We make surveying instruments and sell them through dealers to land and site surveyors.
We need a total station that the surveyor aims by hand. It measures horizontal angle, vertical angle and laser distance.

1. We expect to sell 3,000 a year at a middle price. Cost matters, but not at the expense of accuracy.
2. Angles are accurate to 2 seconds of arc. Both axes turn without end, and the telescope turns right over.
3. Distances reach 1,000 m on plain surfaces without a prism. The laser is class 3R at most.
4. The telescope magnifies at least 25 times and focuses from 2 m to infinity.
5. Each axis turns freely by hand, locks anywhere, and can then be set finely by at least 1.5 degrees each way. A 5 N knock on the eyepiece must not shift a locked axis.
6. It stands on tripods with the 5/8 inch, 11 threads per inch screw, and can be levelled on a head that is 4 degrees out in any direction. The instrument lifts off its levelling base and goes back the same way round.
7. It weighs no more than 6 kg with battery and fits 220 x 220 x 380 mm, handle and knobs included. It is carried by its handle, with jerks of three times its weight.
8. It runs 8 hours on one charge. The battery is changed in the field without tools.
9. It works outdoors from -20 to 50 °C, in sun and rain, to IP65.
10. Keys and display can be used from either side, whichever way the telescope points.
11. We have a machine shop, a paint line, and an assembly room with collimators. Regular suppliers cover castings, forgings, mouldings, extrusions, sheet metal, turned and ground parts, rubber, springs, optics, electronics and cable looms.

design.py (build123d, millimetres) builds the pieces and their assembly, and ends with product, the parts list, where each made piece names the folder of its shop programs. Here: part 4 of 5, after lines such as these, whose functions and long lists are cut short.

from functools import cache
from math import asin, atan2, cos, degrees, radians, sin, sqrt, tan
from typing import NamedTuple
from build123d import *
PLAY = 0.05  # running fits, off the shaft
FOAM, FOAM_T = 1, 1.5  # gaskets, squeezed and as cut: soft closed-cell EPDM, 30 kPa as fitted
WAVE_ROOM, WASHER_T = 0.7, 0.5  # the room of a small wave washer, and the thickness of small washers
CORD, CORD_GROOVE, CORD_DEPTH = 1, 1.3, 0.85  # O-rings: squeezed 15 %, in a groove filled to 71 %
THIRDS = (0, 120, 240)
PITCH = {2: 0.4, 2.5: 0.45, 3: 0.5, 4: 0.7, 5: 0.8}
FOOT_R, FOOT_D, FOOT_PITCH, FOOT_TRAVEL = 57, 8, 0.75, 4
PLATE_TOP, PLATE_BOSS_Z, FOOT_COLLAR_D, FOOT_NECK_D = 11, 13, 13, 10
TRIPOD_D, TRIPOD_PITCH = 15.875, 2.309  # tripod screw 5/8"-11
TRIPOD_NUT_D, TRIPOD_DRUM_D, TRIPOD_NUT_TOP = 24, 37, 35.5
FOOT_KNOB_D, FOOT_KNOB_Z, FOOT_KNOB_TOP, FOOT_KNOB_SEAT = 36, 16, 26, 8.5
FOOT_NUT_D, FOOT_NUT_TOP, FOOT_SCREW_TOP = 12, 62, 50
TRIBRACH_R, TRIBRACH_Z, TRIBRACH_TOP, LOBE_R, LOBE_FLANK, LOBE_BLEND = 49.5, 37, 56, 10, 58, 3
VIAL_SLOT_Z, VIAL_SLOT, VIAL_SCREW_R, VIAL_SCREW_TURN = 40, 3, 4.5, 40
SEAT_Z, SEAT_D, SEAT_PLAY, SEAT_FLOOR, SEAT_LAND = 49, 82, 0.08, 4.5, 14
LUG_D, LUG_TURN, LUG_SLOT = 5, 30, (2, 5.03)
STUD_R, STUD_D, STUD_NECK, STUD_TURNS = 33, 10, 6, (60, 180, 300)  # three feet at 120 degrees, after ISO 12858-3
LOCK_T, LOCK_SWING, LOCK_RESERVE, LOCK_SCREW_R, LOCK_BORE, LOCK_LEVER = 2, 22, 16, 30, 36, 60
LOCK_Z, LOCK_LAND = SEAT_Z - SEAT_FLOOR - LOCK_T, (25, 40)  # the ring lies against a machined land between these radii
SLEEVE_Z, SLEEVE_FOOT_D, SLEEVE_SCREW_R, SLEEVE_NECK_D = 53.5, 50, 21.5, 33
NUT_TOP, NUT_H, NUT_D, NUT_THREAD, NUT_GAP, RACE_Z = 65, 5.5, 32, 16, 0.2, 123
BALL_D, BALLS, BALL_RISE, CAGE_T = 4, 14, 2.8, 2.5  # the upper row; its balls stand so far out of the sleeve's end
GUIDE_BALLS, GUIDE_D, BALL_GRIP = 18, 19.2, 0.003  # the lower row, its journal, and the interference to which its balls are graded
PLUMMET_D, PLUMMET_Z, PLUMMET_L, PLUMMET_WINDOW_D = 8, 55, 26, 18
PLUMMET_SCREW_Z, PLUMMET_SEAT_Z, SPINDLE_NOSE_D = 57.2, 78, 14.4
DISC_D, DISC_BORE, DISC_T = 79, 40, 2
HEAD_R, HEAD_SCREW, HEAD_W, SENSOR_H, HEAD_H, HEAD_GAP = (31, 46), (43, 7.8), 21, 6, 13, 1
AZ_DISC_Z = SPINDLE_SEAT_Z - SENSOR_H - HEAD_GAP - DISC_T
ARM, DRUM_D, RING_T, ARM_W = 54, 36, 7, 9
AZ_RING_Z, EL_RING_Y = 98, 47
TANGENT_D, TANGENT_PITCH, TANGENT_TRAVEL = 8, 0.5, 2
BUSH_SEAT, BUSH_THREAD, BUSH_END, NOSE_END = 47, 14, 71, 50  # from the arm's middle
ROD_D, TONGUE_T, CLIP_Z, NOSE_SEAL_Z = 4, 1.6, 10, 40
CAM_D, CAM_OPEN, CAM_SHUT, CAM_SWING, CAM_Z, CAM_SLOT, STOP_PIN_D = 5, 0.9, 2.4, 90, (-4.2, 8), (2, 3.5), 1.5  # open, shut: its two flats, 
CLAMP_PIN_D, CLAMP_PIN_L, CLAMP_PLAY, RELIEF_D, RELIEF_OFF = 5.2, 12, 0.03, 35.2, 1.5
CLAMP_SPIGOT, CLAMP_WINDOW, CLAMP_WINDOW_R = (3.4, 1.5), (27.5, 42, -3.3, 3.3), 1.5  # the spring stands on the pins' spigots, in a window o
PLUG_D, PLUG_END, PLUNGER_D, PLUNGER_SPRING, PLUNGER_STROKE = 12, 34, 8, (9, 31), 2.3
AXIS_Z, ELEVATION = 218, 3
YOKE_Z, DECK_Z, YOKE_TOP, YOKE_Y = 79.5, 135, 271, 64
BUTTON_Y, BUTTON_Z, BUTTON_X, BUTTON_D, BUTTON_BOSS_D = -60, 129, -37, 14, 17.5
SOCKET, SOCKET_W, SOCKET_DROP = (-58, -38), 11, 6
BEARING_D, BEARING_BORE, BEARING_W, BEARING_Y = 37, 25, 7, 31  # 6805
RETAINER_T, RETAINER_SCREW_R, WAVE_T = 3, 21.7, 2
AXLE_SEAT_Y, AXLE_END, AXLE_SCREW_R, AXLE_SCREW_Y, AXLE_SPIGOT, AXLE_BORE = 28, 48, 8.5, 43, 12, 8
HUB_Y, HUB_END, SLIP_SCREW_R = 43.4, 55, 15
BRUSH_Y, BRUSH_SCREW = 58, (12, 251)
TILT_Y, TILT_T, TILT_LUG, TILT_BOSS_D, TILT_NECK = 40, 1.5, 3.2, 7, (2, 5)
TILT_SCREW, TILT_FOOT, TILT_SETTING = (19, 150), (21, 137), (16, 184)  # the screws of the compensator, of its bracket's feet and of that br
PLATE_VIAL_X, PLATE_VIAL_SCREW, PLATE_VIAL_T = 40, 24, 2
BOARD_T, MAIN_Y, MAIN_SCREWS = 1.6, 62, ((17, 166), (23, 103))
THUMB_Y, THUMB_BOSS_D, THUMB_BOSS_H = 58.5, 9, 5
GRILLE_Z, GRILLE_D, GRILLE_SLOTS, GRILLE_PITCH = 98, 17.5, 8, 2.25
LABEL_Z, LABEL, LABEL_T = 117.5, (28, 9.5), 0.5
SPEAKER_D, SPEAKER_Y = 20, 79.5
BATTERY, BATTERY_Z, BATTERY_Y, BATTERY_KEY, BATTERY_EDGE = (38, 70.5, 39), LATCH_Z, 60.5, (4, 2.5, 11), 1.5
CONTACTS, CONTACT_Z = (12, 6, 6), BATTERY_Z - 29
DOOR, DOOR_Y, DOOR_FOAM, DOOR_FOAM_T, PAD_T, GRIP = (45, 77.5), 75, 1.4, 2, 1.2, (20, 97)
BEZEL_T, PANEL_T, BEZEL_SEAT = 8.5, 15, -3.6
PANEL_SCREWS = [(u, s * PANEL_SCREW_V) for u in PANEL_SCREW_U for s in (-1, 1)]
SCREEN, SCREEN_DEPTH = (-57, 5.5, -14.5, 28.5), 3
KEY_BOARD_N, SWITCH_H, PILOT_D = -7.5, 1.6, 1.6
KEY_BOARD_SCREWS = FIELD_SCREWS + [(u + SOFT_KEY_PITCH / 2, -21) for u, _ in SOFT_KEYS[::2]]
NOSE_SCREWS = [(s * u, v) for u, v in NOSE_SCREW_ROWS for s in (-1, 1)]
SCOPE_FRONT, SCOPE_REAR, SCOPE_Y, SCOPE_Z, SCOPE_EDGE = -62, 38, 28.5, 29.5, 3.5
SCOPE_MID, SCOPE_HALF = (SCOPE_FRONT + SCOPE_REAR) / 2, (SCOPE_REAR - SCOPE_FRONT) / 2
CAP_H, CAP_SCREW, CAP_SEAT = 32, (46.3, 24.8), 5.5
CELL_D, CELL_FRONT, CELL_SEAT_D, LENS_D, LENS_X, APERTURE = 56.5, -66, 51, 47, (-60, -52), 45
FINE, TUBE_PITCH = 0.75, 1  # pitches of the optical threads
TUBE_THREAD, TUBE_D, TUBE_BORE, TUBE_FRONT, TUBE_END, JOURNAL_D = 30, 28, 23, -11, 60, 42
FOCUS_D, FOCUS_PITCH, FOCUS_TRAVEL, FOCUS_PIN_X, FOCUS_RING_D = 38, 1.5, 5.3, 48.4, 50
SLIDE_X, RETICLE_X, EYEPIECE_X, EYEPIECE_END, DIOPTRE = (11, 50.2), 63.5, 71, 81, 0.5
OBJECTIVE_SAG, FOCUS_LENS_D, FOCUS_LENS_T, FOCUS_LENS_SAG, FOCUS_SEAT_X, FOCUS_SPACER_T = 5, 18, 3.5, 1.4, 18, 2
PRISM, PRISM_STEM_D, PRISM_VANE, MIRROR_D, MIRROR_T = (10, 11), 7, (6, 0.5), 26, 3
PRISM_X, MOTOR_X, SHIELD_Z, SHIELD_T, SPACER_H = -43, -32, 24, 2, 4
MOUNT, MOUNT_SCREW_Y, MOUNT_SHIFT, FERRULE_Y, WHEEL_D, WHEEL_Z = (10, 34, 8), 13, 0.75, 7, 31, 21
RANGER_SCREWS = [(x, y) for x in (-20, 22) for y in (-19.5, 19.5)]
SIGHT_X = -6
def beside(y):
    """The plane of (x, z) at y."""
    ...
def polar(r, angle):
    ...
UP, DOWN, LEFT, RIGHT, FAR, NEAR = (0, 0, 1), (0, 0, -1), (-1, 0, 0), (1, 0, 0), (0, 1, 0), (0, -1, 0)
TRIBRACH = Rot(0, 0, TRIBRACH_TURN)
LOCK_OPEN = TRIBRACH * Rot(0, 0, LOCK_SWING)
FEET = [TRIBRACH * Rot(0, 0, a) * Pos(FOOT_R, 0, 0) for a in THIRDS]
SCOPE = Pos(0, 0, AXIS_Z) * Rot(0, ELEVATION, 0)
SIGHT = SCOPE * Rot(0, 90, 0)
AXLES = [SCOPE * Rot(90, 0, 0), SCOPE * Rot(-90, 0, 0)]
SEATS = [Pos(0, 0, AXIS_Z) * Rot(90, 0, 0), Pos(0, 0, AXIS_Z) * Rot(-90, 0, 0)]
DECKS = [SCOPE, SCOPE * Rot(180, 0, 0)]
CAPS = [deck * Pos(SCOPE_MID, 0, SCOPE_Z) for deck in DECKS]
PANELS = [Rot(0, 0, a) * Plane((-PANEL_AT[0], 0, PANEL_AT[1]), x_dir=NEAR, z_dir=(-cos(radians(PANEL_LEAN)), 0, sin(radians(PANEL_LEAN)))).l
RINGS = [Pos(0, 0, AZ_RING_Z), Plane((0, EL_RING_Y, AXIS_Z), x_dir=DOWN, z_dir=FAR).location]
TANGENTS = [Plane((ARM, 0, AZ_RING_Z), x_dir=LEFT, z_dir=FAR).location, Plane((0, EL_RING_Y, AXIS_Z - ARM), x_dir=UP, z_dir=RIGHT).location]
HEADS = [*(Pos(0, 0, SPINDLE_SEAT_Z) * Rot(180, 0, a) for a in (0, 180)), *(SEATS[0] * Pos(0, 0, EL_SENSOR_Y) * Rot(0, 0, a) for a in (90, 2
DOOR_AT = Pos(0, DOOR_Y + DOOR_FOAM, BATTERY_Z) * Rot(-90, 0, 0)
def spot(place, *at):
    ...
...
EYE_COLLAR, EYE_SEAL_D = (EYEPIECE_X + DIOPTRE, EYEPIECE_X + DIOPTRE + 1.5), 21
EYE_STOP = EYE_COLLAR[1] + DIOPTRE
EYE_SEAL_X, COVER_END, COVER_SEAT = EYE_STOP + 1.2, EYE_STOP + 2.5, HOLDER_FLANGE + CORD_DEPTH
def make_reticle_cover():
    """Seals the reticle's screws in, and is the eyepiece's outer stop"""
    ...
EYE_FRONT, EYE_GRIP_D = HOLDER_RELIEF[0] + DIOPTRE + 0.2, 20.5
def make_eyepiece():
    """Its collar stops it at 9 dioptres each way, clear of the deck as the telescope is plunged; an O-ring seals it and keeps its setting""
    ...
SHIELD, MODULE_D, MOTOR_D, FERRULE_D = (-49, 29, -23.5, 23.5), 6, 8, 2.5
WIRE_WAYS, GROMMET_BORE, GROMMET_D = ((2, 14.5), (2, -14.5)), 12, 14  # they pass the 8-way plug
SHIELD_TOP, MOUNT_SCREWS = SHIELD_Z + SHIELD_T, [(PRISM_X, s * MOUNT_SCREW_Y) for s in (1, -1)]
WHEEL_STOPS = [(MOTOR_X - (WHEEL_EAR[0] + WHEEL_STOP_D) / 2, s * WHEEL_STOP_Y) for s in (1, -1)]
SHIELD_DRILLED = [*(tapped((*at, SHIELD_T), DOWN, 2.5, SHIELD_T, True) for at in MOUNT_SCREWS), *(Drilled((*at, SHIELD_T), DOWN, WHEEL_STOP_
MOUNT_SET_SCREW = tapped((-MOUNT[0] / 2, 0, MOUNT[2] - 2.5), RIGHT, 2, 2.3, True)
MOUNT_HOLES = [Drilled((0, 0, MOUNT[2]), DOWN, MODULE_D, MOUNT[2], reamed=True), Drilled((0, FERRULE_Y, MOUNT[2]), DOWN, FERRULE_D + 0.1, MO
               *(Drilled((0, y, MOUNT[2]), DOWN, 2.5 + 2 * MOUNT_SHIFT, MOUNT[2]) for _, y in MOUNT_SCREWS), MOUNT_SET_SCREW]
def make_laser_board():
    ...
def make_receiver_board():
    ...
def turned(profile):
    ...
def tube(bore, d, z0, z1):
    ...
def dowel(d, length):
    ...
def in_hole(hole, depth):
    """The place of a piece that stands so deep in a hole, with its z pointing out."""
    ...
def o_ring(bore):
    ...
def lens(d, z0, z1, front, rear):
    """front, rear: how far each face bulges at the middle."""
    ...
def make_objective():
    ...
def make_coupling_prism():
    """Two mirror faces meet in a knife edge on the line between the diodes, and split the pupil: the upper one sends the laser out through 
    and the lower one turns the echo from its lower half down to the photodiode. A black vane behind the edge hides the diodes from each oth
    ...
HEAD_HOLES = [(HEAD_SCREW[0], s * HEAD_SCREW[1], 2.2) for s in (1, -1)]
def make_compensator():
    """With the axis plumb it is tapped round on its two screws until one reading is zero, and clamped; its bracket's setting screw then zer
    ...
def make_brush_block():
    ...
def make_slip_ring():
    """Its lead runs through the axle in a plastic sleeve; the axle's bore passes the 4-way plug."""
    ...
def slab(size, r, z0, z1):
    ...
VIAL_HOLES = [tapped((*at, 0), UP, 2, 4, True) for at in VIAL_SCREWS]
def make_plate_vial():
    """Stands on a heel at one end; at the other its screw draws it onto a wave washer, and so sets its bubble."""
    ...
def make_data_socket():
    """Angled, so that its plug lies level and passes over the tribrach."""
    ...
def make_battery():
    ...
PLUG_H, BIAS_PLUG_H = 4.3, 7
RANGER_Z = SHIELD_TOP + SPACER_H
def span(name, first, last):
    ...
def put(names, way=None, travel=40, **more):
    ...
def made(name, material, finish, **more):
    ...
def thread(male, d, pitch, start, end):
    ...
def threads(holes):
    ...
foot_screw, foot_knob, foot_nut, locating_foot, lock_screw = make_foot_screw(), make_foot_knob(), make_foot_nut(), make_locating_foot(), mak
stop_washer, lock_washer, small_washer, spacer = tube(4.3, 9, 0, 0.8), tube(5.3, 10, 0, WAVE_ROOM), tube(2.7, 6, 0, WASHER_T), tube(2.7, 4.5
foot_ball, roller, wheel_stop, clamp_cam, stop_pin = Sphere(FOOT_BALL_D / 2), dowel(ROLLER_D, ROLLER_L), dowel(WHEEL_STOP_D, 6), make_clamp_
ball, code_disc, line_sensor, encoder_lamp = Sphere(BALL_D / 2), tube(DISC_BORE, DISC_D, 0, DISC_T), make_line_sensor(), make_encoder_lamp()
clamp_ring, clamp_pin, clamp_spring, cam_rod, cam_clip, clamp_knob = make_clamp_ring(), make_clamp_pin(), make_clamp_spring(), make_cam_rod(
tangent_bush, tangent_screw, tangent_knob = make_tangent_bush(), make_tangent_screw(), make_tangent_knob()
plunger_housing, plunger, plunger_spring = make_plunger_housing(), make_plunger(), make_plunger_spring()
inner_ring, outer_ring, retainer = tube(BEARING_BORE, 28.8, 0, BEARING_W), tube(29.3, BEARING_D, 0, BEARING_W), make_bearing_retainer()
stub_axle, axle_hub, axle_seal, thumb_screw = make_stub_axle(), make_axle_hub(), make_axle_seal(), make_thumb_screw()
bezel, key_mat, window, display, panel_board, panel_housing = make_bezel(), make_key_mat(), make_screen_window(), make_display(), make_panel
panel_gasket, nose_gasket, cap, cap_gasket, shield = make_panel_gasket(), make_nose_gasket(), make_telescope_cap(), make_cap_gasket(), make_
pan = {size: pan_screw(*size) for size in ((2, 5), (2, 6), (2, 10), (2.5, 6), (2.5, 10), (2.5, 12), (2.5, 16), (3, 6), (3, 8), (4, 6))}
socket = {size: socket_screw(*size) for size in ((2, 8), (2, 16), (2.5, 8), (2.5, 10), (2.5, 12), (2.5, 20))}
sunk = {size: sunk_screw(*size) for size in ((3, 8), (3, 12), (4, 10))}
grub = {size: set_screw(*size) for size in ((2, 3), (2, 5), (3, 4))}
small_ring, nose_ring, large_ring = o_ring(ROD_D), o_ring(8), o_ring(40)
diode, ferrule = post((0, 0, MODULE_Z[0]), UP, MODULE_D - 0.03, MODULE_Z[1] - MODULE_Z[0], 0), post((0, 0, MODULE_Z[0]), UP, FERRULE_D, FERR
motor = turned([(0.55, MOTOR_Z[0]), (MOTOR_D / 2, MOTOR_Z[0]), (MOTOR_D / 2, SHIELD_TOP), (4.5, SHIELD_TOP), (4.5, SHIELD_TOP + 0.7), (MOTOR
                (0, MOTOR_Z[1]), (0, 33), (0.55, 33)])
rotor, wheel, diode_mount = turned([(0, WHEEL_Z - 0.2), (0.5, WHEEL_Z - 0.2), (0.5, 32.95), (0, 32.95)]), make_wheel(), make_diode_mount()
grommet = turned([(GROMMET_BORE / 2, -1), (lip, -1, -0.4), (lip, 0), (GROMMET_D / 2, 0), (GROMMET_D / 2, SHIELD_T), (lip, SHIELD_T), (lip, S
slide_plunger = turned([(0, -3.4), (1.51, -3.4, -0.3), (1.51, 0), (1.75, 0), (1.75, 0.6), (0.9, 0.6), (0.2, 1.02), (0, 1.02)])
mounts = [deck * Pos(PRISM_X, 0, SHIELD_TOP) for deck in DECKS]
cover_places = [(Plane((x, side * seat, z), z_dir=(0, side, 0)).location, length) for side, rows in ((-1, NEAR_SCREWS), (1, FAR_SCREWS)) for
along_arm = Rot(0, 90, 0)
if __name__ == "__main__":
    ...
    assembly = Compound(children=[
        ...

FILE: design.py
        *[TRIBRACH * VIAL_AT * Pos(*at, VIAL_SLOT_Z + VIAL_SLOT) * Rot(180, 0, 0) * socket[2, 8] for at in VIAL_SCREWS],  # Vial screw
        LOCK_OPEN * Pos(0, 0, LOCK_Z) * make_lock_ring(),  # Lock ring-1
        LOCK_OPEN * Rot(0, 0, LOCK_LEVER) * Plane((52.5, 0, LOCK_Z + LOCK_T / 2), x_dir=FAR, z_dir=RIGHT).location * make_lock_knob(),  # Lock knob-1
        *[TRIBRACH * Pos(*polar(LOCK_SCREW_R, a), LOCK_Z - WAVE_ROOM) * lock_washer for a in THIRDS],  # Lock washer
        *[TRIBRACH * Pos(*polar(LOCK_SCREW_R, a), LOCK_Z + LOCK_T) * lock_screw for a in THIRDS],  # Lock screw
        TRIBRACH * make_base_housing(),  # Base housing-1
        *[TRIBRACH * Pos(*polar(STUD_R, a), 0) * locating_foot for a in STUD_TURNS],  # Locating foot
        TRIBRACH * Pos(*polar(STUD_R, LUG_TURN), SLEEVE_Z - 8) * dowel(LUG_D, 8),  # Locating lug-1
        Pos(0, 0, 0) * make_base_seal(),  # Base seal-1
        Pos(0, 0, SLEEVE_Z) * lens(PLUMMET_WINDOW_D, 0, 1, 0, 0),  # Plummet window-1
        TRIBRACH * make_azimuth_sleeve(),  # Azimuth sleeve-1
        *[TRIBRACH * Pos(*polar(SLEEVE_SCREW_R, a), SEAT_Z) * Rot(180, 0, 0) * sunk[4, 10] for a in THIRDS],  # Sleeve screw
        Pos(0, 0, SLEEVE_TOP) * make_ball_cage(),  # Ball cage-1
        *[Pos(*at, z) * ball for z, places in ((RACE_Z - BALL_D / 2, BALL_PLACES), (SLEEVE_LOW + BALL_D / 2, GUIDE_PLACES)) for at in places],  # Ball
        Pos(0, 0, 0) * make_azimuth_hub(),  # Azimuth hub-1
        *[in_hole(hole, AZ_HUB_R - NECK_R - 4) * grub[3, 4] for hole in AZIMUTH_HUB_HOLES],  # Hub set screw
        *[place * code_disc for place in (Pos(0, 0, AZ_DISC_Z), AXLES[0] * Pos(0, 0, HUB_END - DISC_T))],  # Code disc

        Pos(0, 0, 0) * make_azimuth_spindle(),  # Azimuth spindle-1
        Pos(0, 0, 0) * make_spindle_nut(),  # Spindle nut-1
        Pos(0, 0, PLUMMET_Z) * turned([(0, 0), (PLUMMET_D / 2, 0), (PLUMMET_D / 2, PLUMMET_L, -0.5), (0, PLUMMET_L)]),  # Laser plummet-1
        Pos(0, 0, PIVOT_Z + CORD_GROOVE / 2) * nose_ring,  # Plummet pivot-1
        *[in_hole(hole, (SPINDLE_NOSE_D - PLUMMET_D) / 2 - 3) * grub[2, 3] for hole in PLUMMET_SCREWS],  # Plummet screw
        *[Pos(*at, DECK_Z) * sunk[3, 12] for at in SPINDLE_SCREWS],  # Spindle screw
        Pos(0, 0, 0) * make_yoke(),  # Yoke-1
        Pos(0, 0, DECK_Z) * make_deck_film(),  # Deck film-1
        *[head * line_sensor for head in HEADS],  # Encoder sensor
        *[head * encoder_lamp for head in HEADS],  # Encoder lamp
        *[head * Pos(x, y, HEAD_H) * socket[2, 16] for head in HEADS for x, y, _ in HEAD_HOLES],  # Encoder screw
        *[place * clamp_ring for place in RINGS],  # Clamp ring
        *[place * Pos(x, 0, 0) * Rot(0, turn, 0) * clamp_pin for place in RINGS for x, turn in ((DRUM_R, 90), (ARM - CAM_SHUT, -90))],  # Clamp pin
        *[place * along_arm * Pos(0, 0, DRUM_D / 2 + CLAMP_PIN_L) * clamp_spring for place in RINGS],  # Clamp spring
        *[place * clamp_cam for place in TANGENTS],  # Clamp cam
        *[place * in_hole(CAM_HOLE, CAM_HOLE.depth) * stop_pin for place in TANGENTS],  # Cam stop pin
        *[place * tangent_bush for place in TANGENTS],  # Tangent bush
        *[place * tangent_screw for place in TANGENTS],  # Tangent screw
        *[place * Pos(0, 0, NOSE_SEAL_Z) * nose_ring for place in TANGENTS],  # Tangent seal
        *[place * Pos(0, 0, CLIP_SEAT + CORD_GROOVE / 2) * small_ring for place in TANGENTS],  # Cam seal
        *[place * tangent_knob for place in TANGENTS],  # Tangent knob
        *[place * cam_rod for place in TANGENTS],  # Cam rod
        *[place * Pos(0, 0, CLIP_Z + PLAY) * cam_clip for place in TANGENTS],  # Cam clip
        *[place * clamp_knob for place in TANGENTS],  # Clamp knob
        *[place * plunger_housing for place in TANGENTS],  # Plunger housing
        *[place * plunger for place in TANGENTS],  # Plunger
        *[place * Pos(0, 0, -PLUNGER_SPRING[1]) * plunger_spring for place in TANGENTS],  # Plunger spring
        *[axle * Pos(0, 0, BEARING_Y) * inner_ring for axle in AXLES],  # Bearing inner ring
        *[seat * Pos(0, 0, BEARING_Y) * outer_ring for seat in SEATS],  # Bearing outer ring
        SEATS[0] * Pos(0, 0, BEARING_Y + BEARING_W) * make_bearing_spacer(),  # Bearing spacer-1
        SEATS[1] * Pos(0, 0, BEARING_Y + BEARING_W) * tube(30, 36.8, 0, WAVE_T),  # Preload wave spring-1
        *[seat * Pos(0, 0, RETAINER_Y) * retainer for seat in SEATS],  # Bearing retainer
        *[seat * Pos(*at, RETAINER_Y + RETAINER_T) * sunk[3, 8] for seat in SEATS for at in RETAINER_SCREWS],  # Retainer screw
        *[axle * stub_axle for axle in AXLES],  # Stub axle
        *[axle * Pos(*at, AXLE_SCREW_Y) * socket[2.5, 20] for axle in AXLES for at in AXLE_SCREWS],  # Axle screw
        *[axle * axle_hub for axle in AXLES],  # Axle hub
        *[axle * Pos(*at, HUB_SCREW_Y) * socket[2.5, 8] for axle in AXLES for at in HUB_SCREWS],  # Hub screw
        *[axle * axle_seal for axle in AXLES],  # Axle seal
        AXLES[1] * Pos(0, 0, HUB_END) * make_slip_ring(),  # Slip ring-1
        *[AXLES[1] * Pos(*at, HUB_END + 1.5) * pan[2, 5] for at in SLIP_SCREWS],  # Slip ring screw
        SEATS[1] * Pos(0, AXIS_Z - BRUSH_SCREW[1], BRUSH_Y) * make_brush_block(),  # Brush block-1
        *[SEATS[1] * Pos(s * BRUSH_SCREW[0], AXIS_Z - BRUSH_SCREW[1], BRUSH_Y + 1.5) * pan[2, 5] for s in (1, -1)],  # Brush screw
        beside(TILT_Y + TILT_T).location * make_compensator_bracket(),  # Compensator bracket-1
        SEATS[1] * Pos(0, AXIS_Z - TILT_SCREW[1], TILT_Y + TILT_T) * make_compensator(),  # Compensator-1
        *[SEATS[1] * Pos(x, AXIS_Z - z, TILT_Y + TILT_T + lug) * pan[3, 6] for lug, places in ((TILT_LUG, TILT_SCREWS), (0, [*TILT_FEET, TILT_SETTING])) for x, z in places],  # Compensator screw
        SEATS[1] * Pos(TILT_SETTING[0], AXIS_Z - TILT_SETTING[1], TILT_Y - WAVE_ROOM) * tube(3.2, 7, 0, WASHER_T),  # Compensator washer-1
        beside(-MAIN_Y).location * make_main_board(),  # Main board-1
        *[beside(-MAIN_Y - BOARD_T).location * Pos(*at) * pan[2.5, 6] for at in MAIN_HOLES],  # Main board screw
        Pos(BUTTON_X, BUTTON_Y, BUTTON_Z) * Rot(0, -90, 0) * turned([(0, -9), (2.5, -9, -0.3), (2.5, 0), (BUTTON_D / 2, 0), (BUTTON_D / 2, 1.6, 0.8), (0, 1.8)]),  # Measure button-1
        Pos(*SOCKET, YOKE_Z) * make_data_socket(),  # Data socket-1
        Pos(PLATE_VIAL_X, 0, DECK_Z) * make_plate_vial(),  # Plate vial-1
        Pos(*PLATE_VIAL_SCREWS[1], DECK_Z) * small_washer,  # Plate vial washer-1
        *[Pos(*at, DECK_Z + WAVE_ROOM + PLATE_VIAL_T) * pan[2.5, 6] for at in PLATE_VIAL_SCREWS],  # Plate vial screw
        beside(-YOKE_Y).location * make_near_gasket(),  # Near gasket-1
        Pos(0, 0, 0) * make_near_cover(),  # Near cover-1
        Pos(0, -SPEAKER_Y, GRILLE_Z) * Rot(-90, 0, 0) * turned([(0, 0), (SPEAKER_D / 2, 0), (SPEAKER_D / 2, 1.8), (5, 2.4), (5, 3.6), (0, 3.6)]),  # Speaker-1
        beside(-83.2).location * Pos(0, LABEL_Z) * make_type_plate(),  # Type plate-1
        beside(YOKE_Y + FOAM_T).location * make_far_gasket(),  # Far gasket-1
        Pos(0, 0, 0) * make_far_cover(),  # Far cover-1
        *[place * pan[2.5, 16] for place, length in cover_places if length == 16],  # Long cover screw
        *[place * pan[2.5, 10] for place, length in cover_places if length == 10],  # Short cover screw
        Pos(0, BATTERY_Y, CONTACT_Z) * Rot(-90, 0, 0) * slab((CONTACTS[0] - 0.1, CONTACTS[1] - 0.1), 0.5, -CONTACTS[2], 0),  # Battery contacts-1
        Pos(0, BATTERY_Y, BATTERY_Z) * Rot(-90, 0, 0) * make_battery(),  # Battery-1
        DOOR_AT * Pos(0, 0, DOOR_ROOF - PAD_T) * make_battery_pad(),  # Battery pad-1
        DOOR_AT * Pos(0, 0, -DOOR_FOAM) * make_door_gasket(),  # Door gasket-1
        DOOR_AT * make_battery_door(),  # Battery door-1
        Pos(0, 0, 0) * make_handle_core(),  # Handle core-1
        Pos(0, 0, 0) * make_handle_shell(),  # Handle shell-1
        *[Pos(0, s * THUMB_Y, YOKE_TOP) * thumb_screw for s in (1, -1)],  # Thumb screw
        *[panel * Pos(0, 0, -PANEL_T - FOAM) * nose_gasket for panel in PANELS],  # Nose gasket
        *[panel * panel_housing for panel in PANELS],  # Panel housing
        *[panel * Pos(*at, -PANEL_T + 2) * pan[3, 8] for panel in PANELS for at in NOSE_SCREWS],  # Housing screw
        *[panel * Pos(0, 0, HOUSING_N) * panel_gasket for panel in PANELS],  # Panel gasket
        *[panel * bezel for panel in PANELS],  # Bezel
        *[panel * Pos(0, 0, -SCREEN_DEPTH - WINDOW_T) * window for panel in PANELS],  # Screen window
        *[panel * key_mat for panel in PANELS],  # Key mat
        *[panel * Pos(0, 0, KEY_BOARD_N) * display for panel in PANELS],  # Display
        *[panel * Pos(0, 0, KEY_BOARD_N - BOARD_T) * panel_board for panel in PANELS],  # Panel board
        *[panel * Pos(*at, KEY_BOARD_N - BOARD_T) * Rot(180, 0, 0) * pan[2, 6] for panel in PANELS for at in KEY_BOARD_SCREWS],  # Panel board screw
        *[panel * Pos(*at, BEZEL_SEAT) * pan[2, 10] for panel in PANELS for at in PANEL_SCREWS],  # Bezel screw
        SCOPE * make_telescope_body(),  # Telescope body-1
        SIGHT * make_objective_cell(),  # Objective cell-1
        SIGHT * make_objective(),  # Objective-1
        SIGHT * make_lens_ring(),  # Lens ring-1
        SIGHT * make_coupling_prism(),  # Coupling prism-1
        SIGHT * make_focus_tube(),  # Focus tube-1
        SIGHT * lens(MIRROR_D, TUBE_FRONT - MIRROR_T, TUBE_FRONT, 0, 0),  # Selective mirror-1
        SIGHT * make_focus_slide(),  # Focus slide-1
        SIGHT * make_focus_spacer(),  # Focus spacer-1
        SIGHT * lens(FOCUS_LENS_D - PLAY, FOCUS_LENS_X - FOCUS_LENS_T, FOCUS_LENS_X, -FOCUS_LENS_SAG, 0),  # Focusing lens-1
        SIGHT * in_hole(SLIDE_HOLES[1], 1) * slide_plunger,  # Slide plunger-1
        SIGHT * make_focus_nut(),  # Focus nut-1
        SIGHT * Pos(-16.8, 0, FOCUS_PIN_X) * Rot(0, 90, 0) * dowel(2, 8),  # Focus pin-1
        SIGHT * make_focus_ring(),  # Focus ring-1
        *[SIGHT * Pos(0, 0, x) * large_ring for x in RING_SEALS],  # Focus seal
        SIGHT * make_reticle_holder(),  # Reticle holder-1
        SIGHT * lens(ERECTOR_D - PLAY, ERECTOR_END - 17, ERECTOR_END, 0, 0),  # Erecting prism-1
        SIGHT * make_reticle_cell(),  # Reticle cell-1
        SIGHT * lens(RETICLE_D - PLAY, RETICLE_X, RETICLE_X + 1.5, 0, 0),  # Reticle-1
        *[SIGHT * in_hole(hole, HOLDER_NECK[0] - RETICLE_CELL_R - 5) * grub[2, 5] for hole in RETICLE_SCREWS],  # Reticle screw
        SIGHT * make_eyepiece(),  # Eyepiece-1
        SIGHT * lens(10 - PLAY, RETICLE_X + 6, EYEPIECE_END - 3, 1, 0),  # Eyepiece lens-1
        SIGHT * Pos(0, 0, EYE_SEAL_X) * o_ring(EYE_SEAL_D - 2 * CORD),  # Eyepiece seal-1
        SIGHT * Pos(0, 0, HOLDER_FLANGE + CORD_DEPTH / 2) * o_ring(COVER_THREAD),  # Cover seal-1
        SIGHT * make_reticle_cover(),  # Reticle cover-1
        *[deck * Pos(0, 0, SHIELD_Z) * shield for deck in DECKS],  # Shield
        *[deck * Pos(*at, SHIELD_Z) * grommet for deck, at in zip(DECKS, WIRE_WAYS)],  # Grommet
        *[deck * Pos(*at, SHIELD_TOP - 6) * wheel_stop for deck in DECKS for at in WHEEL_STOPS],  # Wheel stop
        *[place * diode_mount for place in mounts],  # Diode mount
        *[place * Pos(0, y, MOUNT[2]) * small_washer for place in mounts for _, y in MOUNT_SCREWS],  # Mount washer
        *[place * Pos(0, y, MOUNT[2] + WASHER_T) * socket[2.5, 12] for place in mounts for _, y in MOUNT_SCREWS],  # Mount screw
        *[place * in_hole(MOUNT_SET_SCREW, (MOUNT[0] - MODULE_D + 0.03) / 2 - 3) * grub[2, 3] for place in mounts],  # Diode screw
        *[deck * Pos(PRISM_X, FERRULE_Y, 0) * ferrule for deck in DECKS],  # Fibre ferrule
        DECKS[0] * Pos(PRISM_X, 0, 0) * diode,  # Ranging laser-1
        DECKS[0] * Pos(MOTOR_X, 0, 0) * motor,  # Shutter motor-1
        DECKS[0] * Pos(MOTOR_X, 0, 0) * rotor,  # Shutter rotor-1
        DECKS[0] * Pos(MOTOR_X, 0, 0) * wheel,  # Shutter-1
        DECKS[1] * Pos(PRISM_X, 0, 0) * diode,  # Avalanche photodiode-1
        DECKS[1] * Pos(MOTOR_X, 0, 0) * motor,  # Attenuator motor-1
        DECKS[1] * Pos(MOTOR_X, 0, 0) * rotor,  # Attenuator rotor-1
        DECKS[1] * Pos(MOTOR_X, 0, 0) * wheel,  # Attenuator filter-1
        *[deck * Pos(*at, SHIELD_TOP) * spacer for deck in DECKS for at in RANGER_SCREWS],  # Board spacer
        DECKS[0] * Pos(0, 0, RANGER_Z) * make_laser_board(),  # Laser board-1
        DECKS[1] * Pos(0, 0, RANGER_Z) * make_receiver_board(),  # Receiver board-1
        *[deck * Pos(*at, RANGER_Z + BOARD_T) * pan[2.5, 12] for deck in DECKS for at in RANGER_SCREWS],  # Ranger screw
        *[place * cap_gasket for place in CAPS],  # Cap gasket
        *[place * cap for place in CAPS],  # Telescope cap
        *[place * Pos(*at, CAP_SEAT) * socket[2.5, 10] for place in CAPS for at in CAP_SCREWS],  # Cap screw
        CAPS[0] * Pos(SIGHT_X - SCOPE_MID, 0, CAP_H) * make_peep_sight(),  # Peep sight-1
    ])

    YELLOW, GREY, PALE, BLACK = "#f6ad42 plastic", "#c4c7c0 paint", "#d0d2ca plastic", "black plastic"
    DIE_CAST, ALLOY, BRASS, STAINLESS = "aluminium A380", "aluminium 6061-T6", "brass C360", "stainless steel 303"
    HARD, ANODISED = "case-hardening steel 16MnCr5", "black anodised"
    BACK, FORE, TOP, UNDER = (heading(SCOPE, *way) for way in (RIGHT, LEFT, UP, DOWN))
    KNOBS_OUT = [heading(place, *UP) for place in TANGENTS]
    AXES = ("azimuth", "elevation")
    PLUG_Z = RANGER_Z + BOARD_T + PLUG_H
    LASH = round(degrees(asin(CAM_SLOT[0] / ROD_D) - asin(TONGUE_T / ROD_D)), 1)  # of the rod's tongue in the cam's slot
    CLAMP_OPEN = -CAM_SWING - LASH

    def glass(name, grams):
        return {"bought": name, "finish": "clear", "material": "glass", "grams": grams}

    def unit(name, grams, finish=BLACK, **more):
        return {"bought": name, "finish": finish, "grams": grams, **more}

    def tangent_steps(k):
        out = KNOBS_OUT[k - 1]
        back = [-v for v in out]
        return [{"group": f"cam {k}", "steps": [put(f"Cam rod-{k}"), put(f"Cam clip-{k}", heading(TANGENTS[k - 1], *LEFT), 10)]},
                {"group": f"screw {k}", "steps": [put(f"Tangent screw-{k}"), put(f"Tangent seal-{k}", out, 50), put(f"Cam seal-{k}", back, 10)]},
                {"group": f"tangent {k}", "steps": [put(f"Tangent bush-{k}"), put(f"@screw {k}", back, 60), put(f"Tangent knob-{k}", out, 20), put(f"@cam {k}", back, 100), put(f"Clamp knob-{k}", out, 20)]},
                put(f"@tangent {k}", out, 65)]

    def ring_steps(k):
        """The cam goes in first; the pins follow from the ring's bore, and the spring between them through the arm's window. With the cam open, the drum's chamfer pushes them home with 5 N."""
        inward = lambda travel: [heading(RINGS[k - 1], -travel, 0, 0), heading(RINGS[k - 1], 0, 0, 10)]
        return {"group": f"clamp {k}", "steps": [put(f"Clamp ring-{k}"), put(f"Clamp cam-{k}", KNOBS_OUT[k - 1], 15), put(f"Cam stop pin-{k}", heading(TANGENTS[k - 1], *polar(1, STOP_PIN_TURN), 0), 10),
                                                 put(f"Clamp pin-{2 * k}", path=inward(37)), put(f"Clamp spring-{k}", path=inward(CLAMP_SPIGOT[1] + 0.2)), put(f"Clamp pin-{2 * k - 1}", path=inward(16))]}

    def set_screws(name, holes, place=Location()):
        return [put(f"{name}-{k}", heading(place, *(-w for w in hole.way)), 10) for k, hole in enumerate(holes, 1)]

    def panel_steps(k):
        out, back = heading(PANELS[k - 1], *UP), heading(PANELS[k - 1], *DOWN)
        return [put(f"Nose gasket-{k}", out), put(f"Panel housing-{k}", out), put(span("Housing screw", 4 * k - 3, 4 * k), out), put(f"Panel gasket-{k}", out),
                {"group": f"display {k}", "steps": [put(f"Panel board-{k}"), put(f"Display-{k}", out)]},
                {"group": f"panel {k}", "steps": [put(f"Bezel-{k}"), put(f"Screen window-{k}", back), put(f"Key mat-{k}", back), put(f"@display {k}", back), put(span("Panel board screw", 6 * k - 5, 6 * k), back)]},
                put(f"@panel {k}", out), put(span("Bezel screw", 6 * k - 5, 6 * k), out)]

    def deck_steps(k, diode, drive, wheel, board):
        out, back = (TOP, UNDER) if k == 1 else (UNDER, TOP)
        return [{"group": f"{drive} drive", "steps": [put([f"{drive} motor-1", f"{drive} rotor-1"])]},
                {"group": f"mount {k}", "steps": [put(f"Diode mount-{k}"), put([diode, f"Fibre ferrule-{k}"], out), put(f"Diode screw-{k}", FORE, 10)]},
                {"group": f"deck {k}", "steps": [put(f"Shield-{k}"), put(span("Wheel stop", 2 * k - 1, 2 * k), back, 10), put(f"Grommet-{k}", out), put(f"@mount {k}", out), put(span("Mount washer", 2 * k - 1, 2 * k), out), put(span("Mount screw", 2 * k - 1, 2 * k), out),
                                                 put(f"@{drive} drive", out), put(wheel, back)]},
                put(f"@deck {k}", out), put(span("Board spacer", 4 * k - 3, 4 * k), out), put(board, out), put(span("Ranger screw", 4 * k - 3, 4 * k), out)]

    def cap_steps(k, out):
        return [put(f"Cap gasket-{k}", out), put(f"Telescope cap-{k}", out), put(span("Cap screw", 4 * k - 3, 4 * k), out)]

    product = {
        "name": "TKS-R15 surveying total station",
        "yearly": 3000,
        "pieces": {
            **made("Base plate", DIE_CAST, GREY, threads=threads(BASE_PLATE_HOLES)),
            **made("Spring plate", "stainless spring steel 301", "stainless steel"),
            **made("Tripod nut", STAINLESS, "stainless steel", threads=[thread(True, TRIPOD_NUT_D, 1, 1, TRIPOD_NUT_Z - 2), thread(False, TRIPOD_D, TRIPOD_PITCH, 1, 18)]),
            **made("Foot screw", STAINLESS, "stainless steel", threads=[thread(True, FOOT_D, FOOT_PITCH, FOOT_KNOB_TOP + 1.3, FOOT_SCREW_TOP), *threads([FOOT_SCREW_HOLE])]),
            **made("Foot knob", "ASA", BLACK),
            **made("Foot nut", BRASS, "black paint", threads=[thread(False, FOOT_D, FOOT_PITCH, FOOT_NUT_Z, FOOT_NUT_THREAD)]),
            **made("Tribrach body", DIE_CAST, GREY, threads=threads(TRIBRACH_HOLES)),
            **made("Lock ring", "stainless spring steel 301", "stainless steel"),
            **made("Lock screw", STAINLESS, "stainless steel", threads=[thread(True, 3, PITCH[3], 0.9, SEAT_FLOOR - 0.5)]),
            **made("Lock knob", "ASA", BLACK),
            **made("Base housing", DIE_CAST, GREY, threads=threads(BASE_HOLES)),
            **made("Locating foot", "stainless steel 420", "stainless steel", threads=[thread(True, 5, PITCH[5], SEAT_Z + 1.3, SEAT_Z + 6.5)]),
            **made("Base seal", "rubber EPDM", "black rubber"),
            **made("Azimuth sleeve", HARD, "steel"),
            **made("Azimuth spindle", HARD, "steel", threads=[thread(True, NUT_THREAD, 1, NUT_Z, NUT_TOP - 1.6), *threads(SPINDLE_HOLES + PLUMMET_SCREWS)]),
            **made("Spindle nut", BRASS, "brass", threads=[thread(False, NUT_THREAD, 1, NUT_Z, NUT_TOP)]),
            **made("Ball cage", BRASS, "brass"),
            **made("Azimuth hub", STAINLESS, "stainless steel", threads=threads(AZIMUTH_HUB_HOLES)),
            **made("Yoke", DIE_CAST, GREY, threads=threads(YOKE_HOLES)),
            **made("Deck film", "PET", "#c4c7c0 plastic"),
            **made("Clamp ring", "brass CC754S", "brass"),
            **made("Clamp pin", BRASS, "brass"),
            **made("Clamp spring", "spring steel", "steel"),
            **made("Tangent bush", BRASS, "black paint", threads=[thread(True, BUSH_THREAD, 1, 39.7, BUSH_SEAT - 1.6), thread(False, TANGENT_D, TANGENT_PITCH, BUSH_STOP, BUSH_END)]),
            **made("Tangent screw", STAINLESS, "stainless steel", threads=[thread(True, TANGENT_D, TANGENT_PITCH, NOSE_END + 1.3, KNOB_Z)]),
            **made("Tangent knob", "ASA", BLACK),
            **made("Clamp cam", "stainless steel 420", "stainless steel"),
            **made("Cam rod", STAINLESS, "stainless steel"),
            **made("Clamp knob", "ASA", BLACK),
            **made("Plunger housing", ALLOY, "aluminium", threads=[thread(True, PLUG_D, 1, -PLUG_END, -PLUG_END + 6.5)]),
            **made("Plunger", BRASS, "brass"),
            **made("Plunger spring", "spring steel", "steel"),
            **made("Bearing retainer", "stainless steel 304", "stainless steel"),
            **made("Bearing spacer", "stainless steel 304", "stainless steel"),
            **made("Compensator bracket", "stainless steel 304", "stainless steel", threads=threads(BRACKET_THREADS)),
            **made("Stub axle", STAINLESS, "stainless steel"),
            **made("Axle hub", STAINLESS, "stainless steel"),
            **made("Axle seal", "rubber EPDM", "black rubber"),
            **made("Main board", "FR4", "green plastic"),
            **made("Near gasket", "foam", "grey rubber"),
            **made("Near cover", "ASA", YELLOW),
            **made("Type plate", "PET", "white plastic"),
            **made("Far gasket", "foam", "grey rubber"),
            **made("Far cover", "ASA", YELLOW),
            **made("Battery pad", "foam", "black rubber"),
            **made("Door gasket", "foam", "grey rubber"),
            **made("Battery door", "ASA", YELLOW),
            **made("Handle core", DIE_CAST, GREY),
            **made("Handle shell", "ASA", YELLOW),
            **made("Thumb screw", BRASS, "black paint", threads=[thread(True, 5, PITCH[5], 0, THUMB_BOSS_H + 1)]),
            **made("Nose gasket", "foam", "grey rubber"),
            **made("Panel housing", "ASA", PALE),
            **made("Panel gasket", "foam", "#aab2b8 rubber"),
            **made("Bezel", "ASA", "#4a4e52 plastic"),
            **made("Screen window", "acrylic", "clear"),
            **made("Key mat", "silicone", "#b9c2c9 rubber"),
            **made("Panel board", "FR4", "green plastic"),
            **made("Telescope body", DIE_CAST, GREY, threads=threads(SCOPE_HOLES)),

            **made("Objective cell", BRASS, "black paint", threads=[thread(False, LENS_THREAD, FINE, CELL_FRONT + 2, LENS_X[0])]),
            **made("Lens ring", ALLOY, ANODISED, threads=[thread(True, LENS_THREAD, FINE, CELL_FRONT + 2.5, LENS_X[0])]),
            **made("Focus tube", BRASS, "brass", threads=[thread(True, TUBE_THREAD, TUBE_PITCH, SCOPE_REAR - 5.5, SCOPE_REAR - 1.6), thread(False, HOLDER_THREAD, FINE, TUBE_END - 3.6, TUBE_END)]),
            **made("Focus slide", ALLOY, ANODISED),
            **made("Focus spacer", ALLOY, ANODISED),
            **made("Focus nut", BRASS, "brass", threads=[thread(True, FOCUS_D, FOCUS_PITCH, *FOCUS_NUT_X)]),
            **made("Focus ring", ALLOY, ANODISED, threads=[thread(False, FOCUS_D, FOCUS_PITCH, TUBE_FLANGE, TUBE_END)]),
            **made("Reticle holder", ALLOY, ANODISED, threads=[thread(True, HOLDER_THREAD, FINE, TUBE_END - 4.4, TUBE_END - 1.3), thread(False, EYEPIECE_THREAD, FINE, HOLDER_RELIEF[1], EYEPIECE_X),
                                                               thread(True, COVER_THREAD, FINE, HOLDER_NECK[1], EYEPIECE_X), *threads(HOLDER_HOLES)]),
            **made("Reticle cell", ALLOY, ANODISED),
            **made("Reticle cover", ALLOY, ANODISED, threads=[thread(False, COVER_THREAD, FINE, COVER_SEAT, EYE_STOP - 1.3)]),
            **made("Eyepiece", ALLOY, ANODISED, threads=[thread(True, EYEPIECE_THREAD, FINE, EYE_FRONT, EYE_COLLAR[0] - 1.3)]),
            **made("Shield", "galvanised steel DX51D", "zinc steel", threads=threads(SHIELD_DRILLED)),
            **made("Diode mount", ALLOY, "aluminium", threads=threads(MOUNT_HOLES)),
            **made("Laser board", "FR4", "green plastic"),
            **made("Receiver board", "FR4", "green plastic"),
            **made("Cap gasket", "foam", "grey rubber"),
            **made("Telescope cap", "ASA", YELLOW),
            **made("Peep sight", "ASA", BLACK),
            **{name: {"bought": size, "finish": "stainless steel"} for name, size in {
                "Stop washer": "ISO7089 M4", "Stop screw": "ISO7045 M4x6", "Vial screw": "ISO4762 M2x8", "Sleeve screw": "ISO10642 M4x10", "Ball": "BALL 4", "Plummet screw": "ISO4026 M2x3",
                "Spindle screw": "ISO10642 M3x12", "Encoder screw": "ISO4762 M2x16", "Cam clip": "DIN6799 3.2", "Bearing inner ring": "BEARING 6805", "Bearing outer ring": "BEARING 6805",
                "Retainer screw": "ISO10642 M3x8", "Axle screw": "ISO4762 M2.5x20", "Hub screw": "ISO4762 M2.5x8", "Slip ring screw": "ISO7045 M2x5", "Brush screw": "ISO7045 M2x5",
                "Compensator screw": "ISO7045 M3x6", "Main board screw": "ISO7045 M2.5x6", "Long cover screw": "ISO7045 M2.5x16", "Short cover screw": "ISO7045 M2.5x10",
                "Housing screw": "ISO7045 M3x8", "Focus pin": "ISO2338 2x8", "Ranger screw": "ISO7045 M2.5x12", "Cap screw": "ISO4762 M2.5x10", "Locating lug": "ISO2338 5x8", "Hub set screw": "ISO4026 M3x4",
                "Compensator washer": "DIN137 M3", "Plate vial washer": "DIN137 M2.5", "Plate vial screw": "ISO7045 M2.5x6", "Reticle screw": "ISO4026 M2x5", "Diode screw": "ISO4026 M2x3",
                "Wheel stop": "ISO2338 2x6", "Mount washer": "ISO7089 M2.5", "Mount screw": "ISO4762 M2.5x12", "Foot ball": "BALL 8"}.items()},
            **{name: unit(f"thread-forming screw for plastics 2 x {length}, flat end", 0.3, "blackened steel", material="stainless steel 304", threads=[thread(True, 2, -0.9, 0, -length)])
               for name, length in (("Panel board screw", 6), ("Bezel screw", 10))},
            **{name: {"bought": f"ORING {bore}x{CORD}"} for name, bore in (("Vial cushion", ROD_D), ("Cam seal", ROD_D), ("Tangent seal", 8), ("Plummet pivot", PLUMMET_D),
                                                                             ("Eyepiece seal", EYE_SEAL_D - 2 * CORD), ("Cover seal", COVER_THREAD))},
            "Focus seal": unit("O-ring 40 x 1, silicone 40 Shore A, with fluorinated grease", 0.12, "black rubber", material="silicone"),
            "Seat roller": unit("hardened stainless dowel ISO 8734 C1 5 x 10", 1.5, "stainless steel", material="stainless steel 420"),
            "Lock washer": unit("wave spring washer 5.3 x 10 x 0.15, free height 1.2, 15 N at 0.7", 0.1, "stainless steel", material="stainless spring steel 301"),
            "Cam stop pin": unit("spring pin ISO 8752 1.5 x 5", 0.05, "steel", material="spring steel"),
            "Slide plunger": unit("spring plunger 3 x 4, smooth, with an acetal ball, 3 N", 0.1, "stainless steel"),
            "Fibre ferrule": unit("ferrule 2.5 x 10.5 of the reference fibre", 0.3, "white plastic"),
            "Foot cap": unit("tube plug 12 x 9.5", 0.3, material="HDPE"),
            "Preload wave spring": unit("wave spring for a 37 mm bearing, free height 3.8, 98 N at 2", 1.3, "steel", material="spring steel"),
            "Grommet": unit("rubber grommet 12 x 14", 0.3, "black rubber", material="rubber"),
            "Board spacer": unit("spacer 2.7 x 4.5 x 4", 0.3, "brass", material=BRASS),
            "Circular vial": unit("circular vial 14 x 8, 8' per 2 mm", 3, "#d8e6c8 plastic", threads=threads(VIAL_HOLES)),
            "Plate vial": unit("plate vial in its mount, 30\" per 2 mm", 5, "#d8e6c8 plastic"),
            "Plummet window": glass("plane window 18 x 1", 0.6),
            "Code disc": glass("absolute encoder code disc 79 x 40 x 2", 18),
            "Encoder sensor": unit("absolute encoder line sensor 5 V 15 mA", 4),
            "Encoder lamp": unit("encoder LED illuminator, plugs into its line sensor", 2),
            "Laser plummet": unit("laser plummet module 8 x 26, 635 nm 1 mW, 3.3 V", 7, "brass"),
            "Slip ring": unit("slip ring, 4 ways, 1 A, with brush block", 6),
            "Brush block": unit("slip ring, 4 ways, 1 A, with brush block", 2),
            "Compensator": unit("two-axis liquid tilt sensor, 3', 5 V", 55, "aluminium"),
            "Measure button": unit("sealed push button switch M5 with a 14 mm rubber cap", 2, "black rubber", threads=[thread(True, 5, 0.5, 0, -9)]),
            "Data socket": unit("sealed 6-pin data socket M7, angled, swivelling", 5, threads=[thread(True, 7, 0.5, 0, 6)]),
            "Speaker": unit("waterproof speaker 20 mm, 32 ohm 0.5 W", 3),
            "Battery contacts": unit("3-pin spring battery connector 3 A", 1),
            "Battery": unit("lithium battery pack 7.4 V 6.8 Ah, 60 % of it at -20 °C, with protection and thermistor, keyed", 215),
            "Display": unit("graphic LCD module 3 inch, 3.3 V, with backlight", 24, "#b9cfd2 plastic"),
            "Objective": {**glass("coated objective doublet 47, aperture 45, f 100", 50), "finish": "#5a5490 glass"},
            "Coupling prism": glass("knife-edge prism 10 x 11 with two mirror faces and a black vane, on its stem", 1.3),
            "Selective mirror": glass("dichroic mirror 26 x 3, reflects 650 nm at its front face", 4),
            "Focusing lens": glass("focusing lens 18, f -57", 1.8),
            "Erecting prism": glass("erecting roof prism in a 14 x 17 barrel, path 33 in air", 7),
            "Reticle": glass("etched reticle 10", 0.3),
            "Eyepiece lens": glass("eyepiece lens group 10, f 7.5", 1.5),
            "Ranging laser": unit("laser diode 650 nm 5 mW with monitor diode, in a 6 mm barrel, class 3R", 3, "brass"),
            "Avalanche photodiode": unit("silicon avalanche photodiode TO-52 with a 650 nm filter, breakdown 80 to 120 V, in a 6 mm barrel", 3, "brass"),
            **{f"{name} {part}": unit("stepper motor 8 mm, 5 V, 50 ohm", grams, "steel") for name in ("Attenuator", "Shutter") for part, grams in (("motor", 3), ("rotor", 0.08))},
            "Attenuator filter": {**glass("graded neutral density filter wheel 31 with a black sector, folding prism and stop ear", 2), "finish": "dark grey glass"},
            "Shutter": {**glass("black shutter wheel 31 with a beam window, folding prism and stop ear", 2), "finish": "dark grey glass"},
        },
        "bodies": {
            "base plate": ["Base plate-1", "Spring plate-1", "Tripod nut-1", *span("Seat roller", 1, 6)],
            **{f"foot screw {k}": [f"{name}-{k}" for name in ("Foot screw", "Foot ball", "Foot knob", "Stop washer", "Stop screw")] for k in (1, 2, 3)},
            "tribrach": ["Tribrach body-1", "Circular vial-1", "Vial cushion-1", *(c for name in ("Vial screw", "Foot nut", "Foot cap", "Lock washer", "Lock screw") for c in span(name, 1, 3))],
            "lock": ["Lock ring-1", "Lock knob-1"],
            "base": ["Base housing-1", "Locating lug-1", "Base seal-1", "Plummet window-1", "Azimuth sleeve-1", "Azimuth hub-1", "Code disc-1", "Ball cage-1", *span("Ball", 1, BALLS + GUIDE_BALLS),
                     *(c for name in ("Locating foot", "Sleeve screw", "Hub set screw") for c in span(name, 1, 3))],
            "yoke": [c for name, count in {
                "Yoke": 1, "Deck film": 1, "Azimuth spindle": 1, "Spindle nut": 1, "Laser plummet": 1, "Spindle screw": 4, "Encoder sensor": 4, "Encoder lamp": 4, "Encoder screw": 8, "Tangent bush": 2, "Plunger housing": 2,
                "Plunger spring": 2, "Bearing outer ring": 2, "Preload wave spring": 1, "Bearing retainer": 2, "Retainer screw": 8, "Brush block": 1, "Brush screw": 2, "Compensator": 1, "Compensator screw": 5,
                "Compensator washer": 1, "Compensator bracket": 1, "Plummet pivot": 1, "Plummet screw": 3, "Bearing spacer": 1, "Plate vial washer": 1, "Plate vial screw": 2,
                "Main board": 1, "Main board screw": 4, "Measure button": 1, "Data socket": 1, "Plate vial": 1, "Near gasket": 1, "Near cover": 1, "Speaker": 1, "Type plate": 1, "Far gasket": 1, "Far cover": 1,
                "Long cover screw": 8, "Short cover screw": 4, "Battery contacts": 1, "Battery": 1, "Battery pad": 1, "Door gasket": 1, "Battery door": 1, "Handle core": 1,
                "Handle shell": 1, "Thumb screw": 2, "Nose gasket": 2, "Panel housing": 2, "Housing screw": 8, "Panel gasket": 2, "Bezel": 2, "Screen window": 2, "Key mat": 2, "Display": 2, "Panel board": 2,
                "Panel board screw": 12, "Bezel screw": 12}.items() for c in span(name, 1, count)],
            "telescope": ["Code disc-2", *(c for name, count in {
                "Telescope body": 1, "Bearing inner ring": 2, "Stub axle": 2, "Axle screw": 6, "Axle hub": 2, "Hub screw": 6, "Axle seal": 2, "Slip ring": 1, "Slip ring screw": 3, "Objective cell": 1, "Objective": 1,
                "Lens ring": 1, "Coupling prism": 1, "Focus tube": 1, "Selective mirror": 1, "Reticle holder": 1, "Erecting prism": 1, "Reticle": 1, "Focus seal": 2, "Shield": 2, "Grommet": 2, "Ranging laser": 1,
                "Avalanche photodiode": 1, "Attenuator motor": 1, "Board spacer": 8, "Laser board": 1, "Receiver board": 1, "Ranger screw": 8, "Cap gasket": 2, "Telescope cap": 2, "Cap screw": 8,
                "Peep sight": 1, "Reticle cell": 1, "Reticle screw": 4, "Reticle cover": 1, "Cover seal": 1, "Diode mount": 2, "Mount washer": 4, "Mount screw": 4, "Diode screw": 2, "Fibre ferrule": 2,
                "Shutter motor": 1, "Wheel stop": 4}.items() for c in span(name, 1, count))],
            **{name: members for k, axis in enumerate(AXES, 1) for name, members in {
                f"{axis} clamp ring": [f"Clamp ring-{k}", f"Clamp spring-{k}", f"Clamp pin-{2 * k - 1}"],
                f"{axis} thrust pin": [f"Clamp pin-{2 * k}"],
                f"{axis} tangent screw": [f"{name}-{k}" for name in ("Tangent screw", "Tangent knob", "Tangent seal", "Cam seal")],
                f"{axis} cam": [f"Clamp cam-{k}", f"Cam stop pin-{k}"],
                f"{axis} clamp knob": [f"Cam rod-{k}", f"Cam clip-{k}", f"Clamp knob-{k}"],
                f"{axis} plunger": [f"Plunger-{k}"]}.items()},
            "focus ring": ["Focus ring-1"],
            "focus slide": ["Focus slide-1", "Focus spacer-1", "Focusing lens-1", "Focus nut-1", "Focus pin-1", "Slide plunger-1"],
            "eyepiece": ["Eyepiece-1", "Eyepiece lens-1", "Eyepiece seal-1"],
            "shutter": ["Shutter rotor-1", "Shutter-1"],
            "attenuator": ["Attenuator rotor-1", "Attenuator filter-1"],
        },
        # Thread lock, which also seals, goes on the tripod nut, the spindle nut, the locating feet, the stop, lock, sleeve, spindle, retainer, axle and hub screws,
        # the tangent bushes, the plunger housings, the focus tube, the reticle holder, the data socket and the hub's set screws;
        # none goes near ASA. The objective is bedded in sealant, and held by its ring.
        "joins": [
            *([f"{a}-{k}", f"{b}-{k}", "press"] for a, b in (("Foot knob", "Foot screw"), ("Foot ball", "Foot screw"), ("Foot cap", "Foot nut")) for k in (1, 2, 3)),
            *([f"Foot nut-{k}", "Tribrach body-1", "press"] for k in (1, 2, 3)),
            ["Lock knob-1", "Lock ring-1", "glue"], *([roller, "Base plate-1", "glue"] for roller in span("Seat roller", 1, 6)),
            *(join for k in (1, 2) for join in (
                [f"Tangent knob-{k}", f"Tangent screw-{k}", "press"], [f"Clamp knob-{k}", f"Cam rod-{k}", "glue"], [f"Bearing inner ring-{k}", f"Stub axle-{k}", "press"], [f"Cam stop pin-{k}", f"Clamp cam-{k}", "press"],
                [f"Axle seal-{k}", "Telescope body-1", "glue"], [f"Screen window-{k}", f"Bezel-{k}", "glue"], [f"Display-{k}", f"Panel board-{k}", "glue"], [f"Fibre ferrule-{k}", f"Diode mount-{k}", "glue"],
                [f"Nose gasket-{k}", "Yoke-1", "glue"], [f"Cap gasket-{k}", "Telescope body-1", "glue"])),
            ["Focus pin-1", "Focus nut-1", "press"], ["Slide plunger-1", "Focus slide-1", "press"], ["Locating lug-1", "Base housing-1", "press"], ["Battery door-1", "Far cover-1", "snap"],
            *([f"{a}-1", f"{b}-1", "glue"] for a, b in (
                ("Base seal", "Base housing"), ("Plummet window", "Base housing"), ("Deck film", "Yoke"), ("Objective", "Objective cell"), ("Code disc", "Azimuth hub"), ("Spindle nut", "Azimuth spindle"),
                ("Speaker", "Near cover"), ("Type plate", "Near cover"), ("Battery contacts", "Far cover"), ("Battery pad", "Battery door"), ("Handle shell", "Handle core"), ("Objective cell", "Telescope body"),
                ("Coupling prism", "Objective"), ("Selective mirror", "Focus tube"), ("Focusing lens", "Focus slide"), ("Erecting prism", "Reticle holder"), ("Reticle", "Reticle cell"), ("Eyepiece lens", "Eyepiece"),
                ("Near gasket", "Yoke"), ("Far gasket", "Yoke"), ("Door gasket", "Far cover"), ("Shutter motor", "Shield"), ("Shutter", "Shutter rotor"), ("Attenuator filter", "Attenuator rotor"), ("Peep sight", "Telescope cap"))),
            *([pin, f"Shield-{k}", "press"] for k in (1, 2) for pin in span("Wheel stop", 2 * k - 1, 2 * k)),
            ["Code disc-2", "Axle hub-1", "glue"], ["Attenuator motor-1", "Shield-2", "glue"],
        ],
        "joints": [
            *({"name": f"foot screw {k}", "type": "hinge", "on": "base plate", "moves": f"foot screw {k}", "at": spot(foot, 0, 0, PLATE_TOP), "axis": UP,
               "range": [-360 * FOOT_TRAVEL / FOOT_PITCH, 360 * FOOT_TRAVEL / FOOT_PITCH]} for k, foot in enumerate(FEET, 1)),
            {"name": "levelling", "type": "slide", "on": "base plate", "moves": "tribrach", "at": [0, 0, TRIBRACH_Z], "axis": UP, "range": [-FOOT_TRAVEL, FOOT_TRAVEL]},
            {"name": "tribrach lock", "type": "hinge", "on": "tribrach", "moves": "lock", "at": [0, 0, LOCK_Z], "axis": UP, "range": [-LOCK_SWING, 0], "holds_by": ["Lock washer-1", "Lock ring-1"]},
            {"name": "lift out", "type": "slide", "on": "tribrach", "moves": "base", "at": [0, 0, SEAT_Z], "axis": UP, "range": [0, 14], "comes_out": True, "holds_by": "hand"},
            {"name": "azimuth", "type": "hinge", "on": "base", "moves": "yoke", "at": [0, 0, AZ_RING_Z], "axis": UP, "holds_by": ["Clamp pin-1", "Azimuth sleeve-1"]},
            {"name": "elevation", "type": "hinge", "on": "yoke", "moves": "telescope", "at": [0, 0, AXIS_Z], "axis": FAR, "holds_by": ["Clamp pin-3", "Axle hub-2"]},
            *(joint for axis, ring_at, place, out in zip(AXES, RINGS, TANGENTS, KNOBS_OUT) for joint in (
                {"name": f"{axis} tangent", "type": "screw", "on": "yoke", "moves": f"{axis} tangent screw", "at": spot(place, 0, 0, NOSE_END), "axis": out, "pitch": TANGENT_PITCH,
                 "range": [-360 * TANGENT_TRAVEL / TANGENT_PITCH, 360 * TANGENT_TRAVEL / TANGENT_PITCH]},
                {"name": f"{axis} fine", "type": "hinge", "on": "yoke", "moves": f"{axis} clamp ring", "at": spot(ring_at, 0, 0, 0), "axis": heading(ring_at, *UP), "range": [-3, 3]},
                {"name": f"{axis} plunger", "type": "slide", "on": "yoke", "moves": f"{axis} plunger", "at": spot(place, 0, 0, -15), "axis": out, "range": [-3, 3]},
                {"name": f"{axis} clamp", "type": "turn-slide", "on": "yoke", "moves": f"{axis} clamp knob", "at": spot(place, 0, 0, NOSE_END), "axis": out, "range": {"slide": [-3, 3], "turn": [CLAMP_OPEN, LASH]}},
                {"name": f"{axis} cam", "type": "hinge", "on": f"{axis} clamp ring", "moves": f"{axis} cam", "at": spot(place, 0, 0, 0), "axis": out, "range": [-CAM_SWING, 0]},
                {"name": f"{axis} thrust", "type": "slide", "on": f"{axis} clamp ring", "moves": f"{axis} thrust pin", "at": spot(ring_at, ARM_PAD, 0, 0), "axis": heading(ring_at, *RIGHT),
                 "range": [-0.2, CAM_SHUT - CAM_OPEN + 0.1]})),
            {"name": "focus ring", "type": "hinge", "on": "telescope", "moves": "focus ring", "at": spot(SIGHT, 0, 0, FOCUS_PIN_X), "axis": BACK, "range": [-360 * FOCUS_TRAVEL / FOCUS_PITCH, 360 * FOCUS_TRAVEL / FOCUS_PITCH]},
            {"name": "focus", "type": "slide", "on": "telescope", "moves": "focus slide", "at": spot(SIGHT, 0, 0, FOCUS_PIN_X), "axis": BACK, "range": [-FOCUS_TRAVEL, FOCUS_TRAVEL]},
            {"name": "dioptre", "type": "screw", "on": "telescope", "moves": "eyepiece", "at": spot(SIGHT, 0, 0, EYEPIECE_X), "axis": BACK, "pitch": FINE, "range": [-360 * DIOPTRE / FINE, 360 * DIOPTRE / FINE],
             "holds_by": ["Eyepiece seal-1", "Reticle cover-1"]},
            *({"name": name, "type": "hinge", "on": "telescope", "moves": name, "at": spot(deck, MOTOR_X, 0, 28), "axis": heading(deck, *DOWN), "range": [0, 180]} for name, deck in zip(("shutter", "attenuator"), DECKS)),
        ],
        "stops": [
            {"joint": "levelling", "at": -FOOT_TRAVEL, "between": ["Foot nut-1", "Foot knob-1"]}, {"joint": "levelling", "at": FOOT_TRAVEL, "between": ["Foot nut-1", "Stop washer-1"]},
            {"joint": "tribrach lock", "at": 0, "between": ["Lock ring-1", "Lock screw-1"]}, {"joint": "tribrach lock", "at": -LOCK_SWING, "between": ["Lock ring-1", "Locating foot-1"]},
            {"joint": "lift out", "at": 0, "between": ["Base housing-1", "Tribrach body-1"]},
            *({"joint": f"{axis} tangent", "at": s * 360 * TANGENT_TRAVEL / TANGENT_PITCH, "between": [f"{name}-{k}" for name in names]}
              for k, axis in enumerate(AXES, 1) for s, names in ((1, ("Tangent screw", "Tangent bush")), (-1, ("Plunger", "Plunger housing")))),
            *({"joint": f"{axis} cam", "at": at, "between": [f"Cam stop pin-{k}", f"Clamp ring-{k}"]} for k, axis in enumerate(AXES, 1) for at in (-CAM_SWING, 0)),
            *({"joint": "dioptre", "at": s * 360 * DIOPTRE / FINE, "between": ["Eyepiece-1", name]} for s, name in ((-1, "Reticle holder-1"), (1, "Reticle cover-1"))),
            {"joint": "focus", "at": -FOCUS_TRAVEL, "between": ["Focus nut-1", "Focus tube-1"]}, {"joint": "focus", "at": FOCUS_TRAVEL, "between": ["Focus nut-1", "Reticle holder-1"]},
            *({"joint": joint, "at": at, "between": [disc, f"Wheel stop-{first + n}"]} for joint, disc, first in (("shutter", "Shutter-1", 1), ("attenuator", "Attenuator filter-1", 3)) for n, at in enumerate((0, 180))),
        ],
        "couples": [
            {"follows": "levelling", "drive": "foot screw 1", "ratio": -FOOT_PITCH / 360, "between": ["Foot nut-1", "Foot screw-1"]},
            *({"follows": f"foot screw {k}", "drive": "levelling", "ratio": -360 / FOOT_PITCH, "between": [f"Foot screw-{k}", f"Foot nut-{k}"]} for k in (2, 3)),
            {"follows": "focus", "drive": "focus ring", "ratio": -FOCUS_PITCH / 360, "between": ["Focus nut-1", "Focus ring-1"]},
        ],
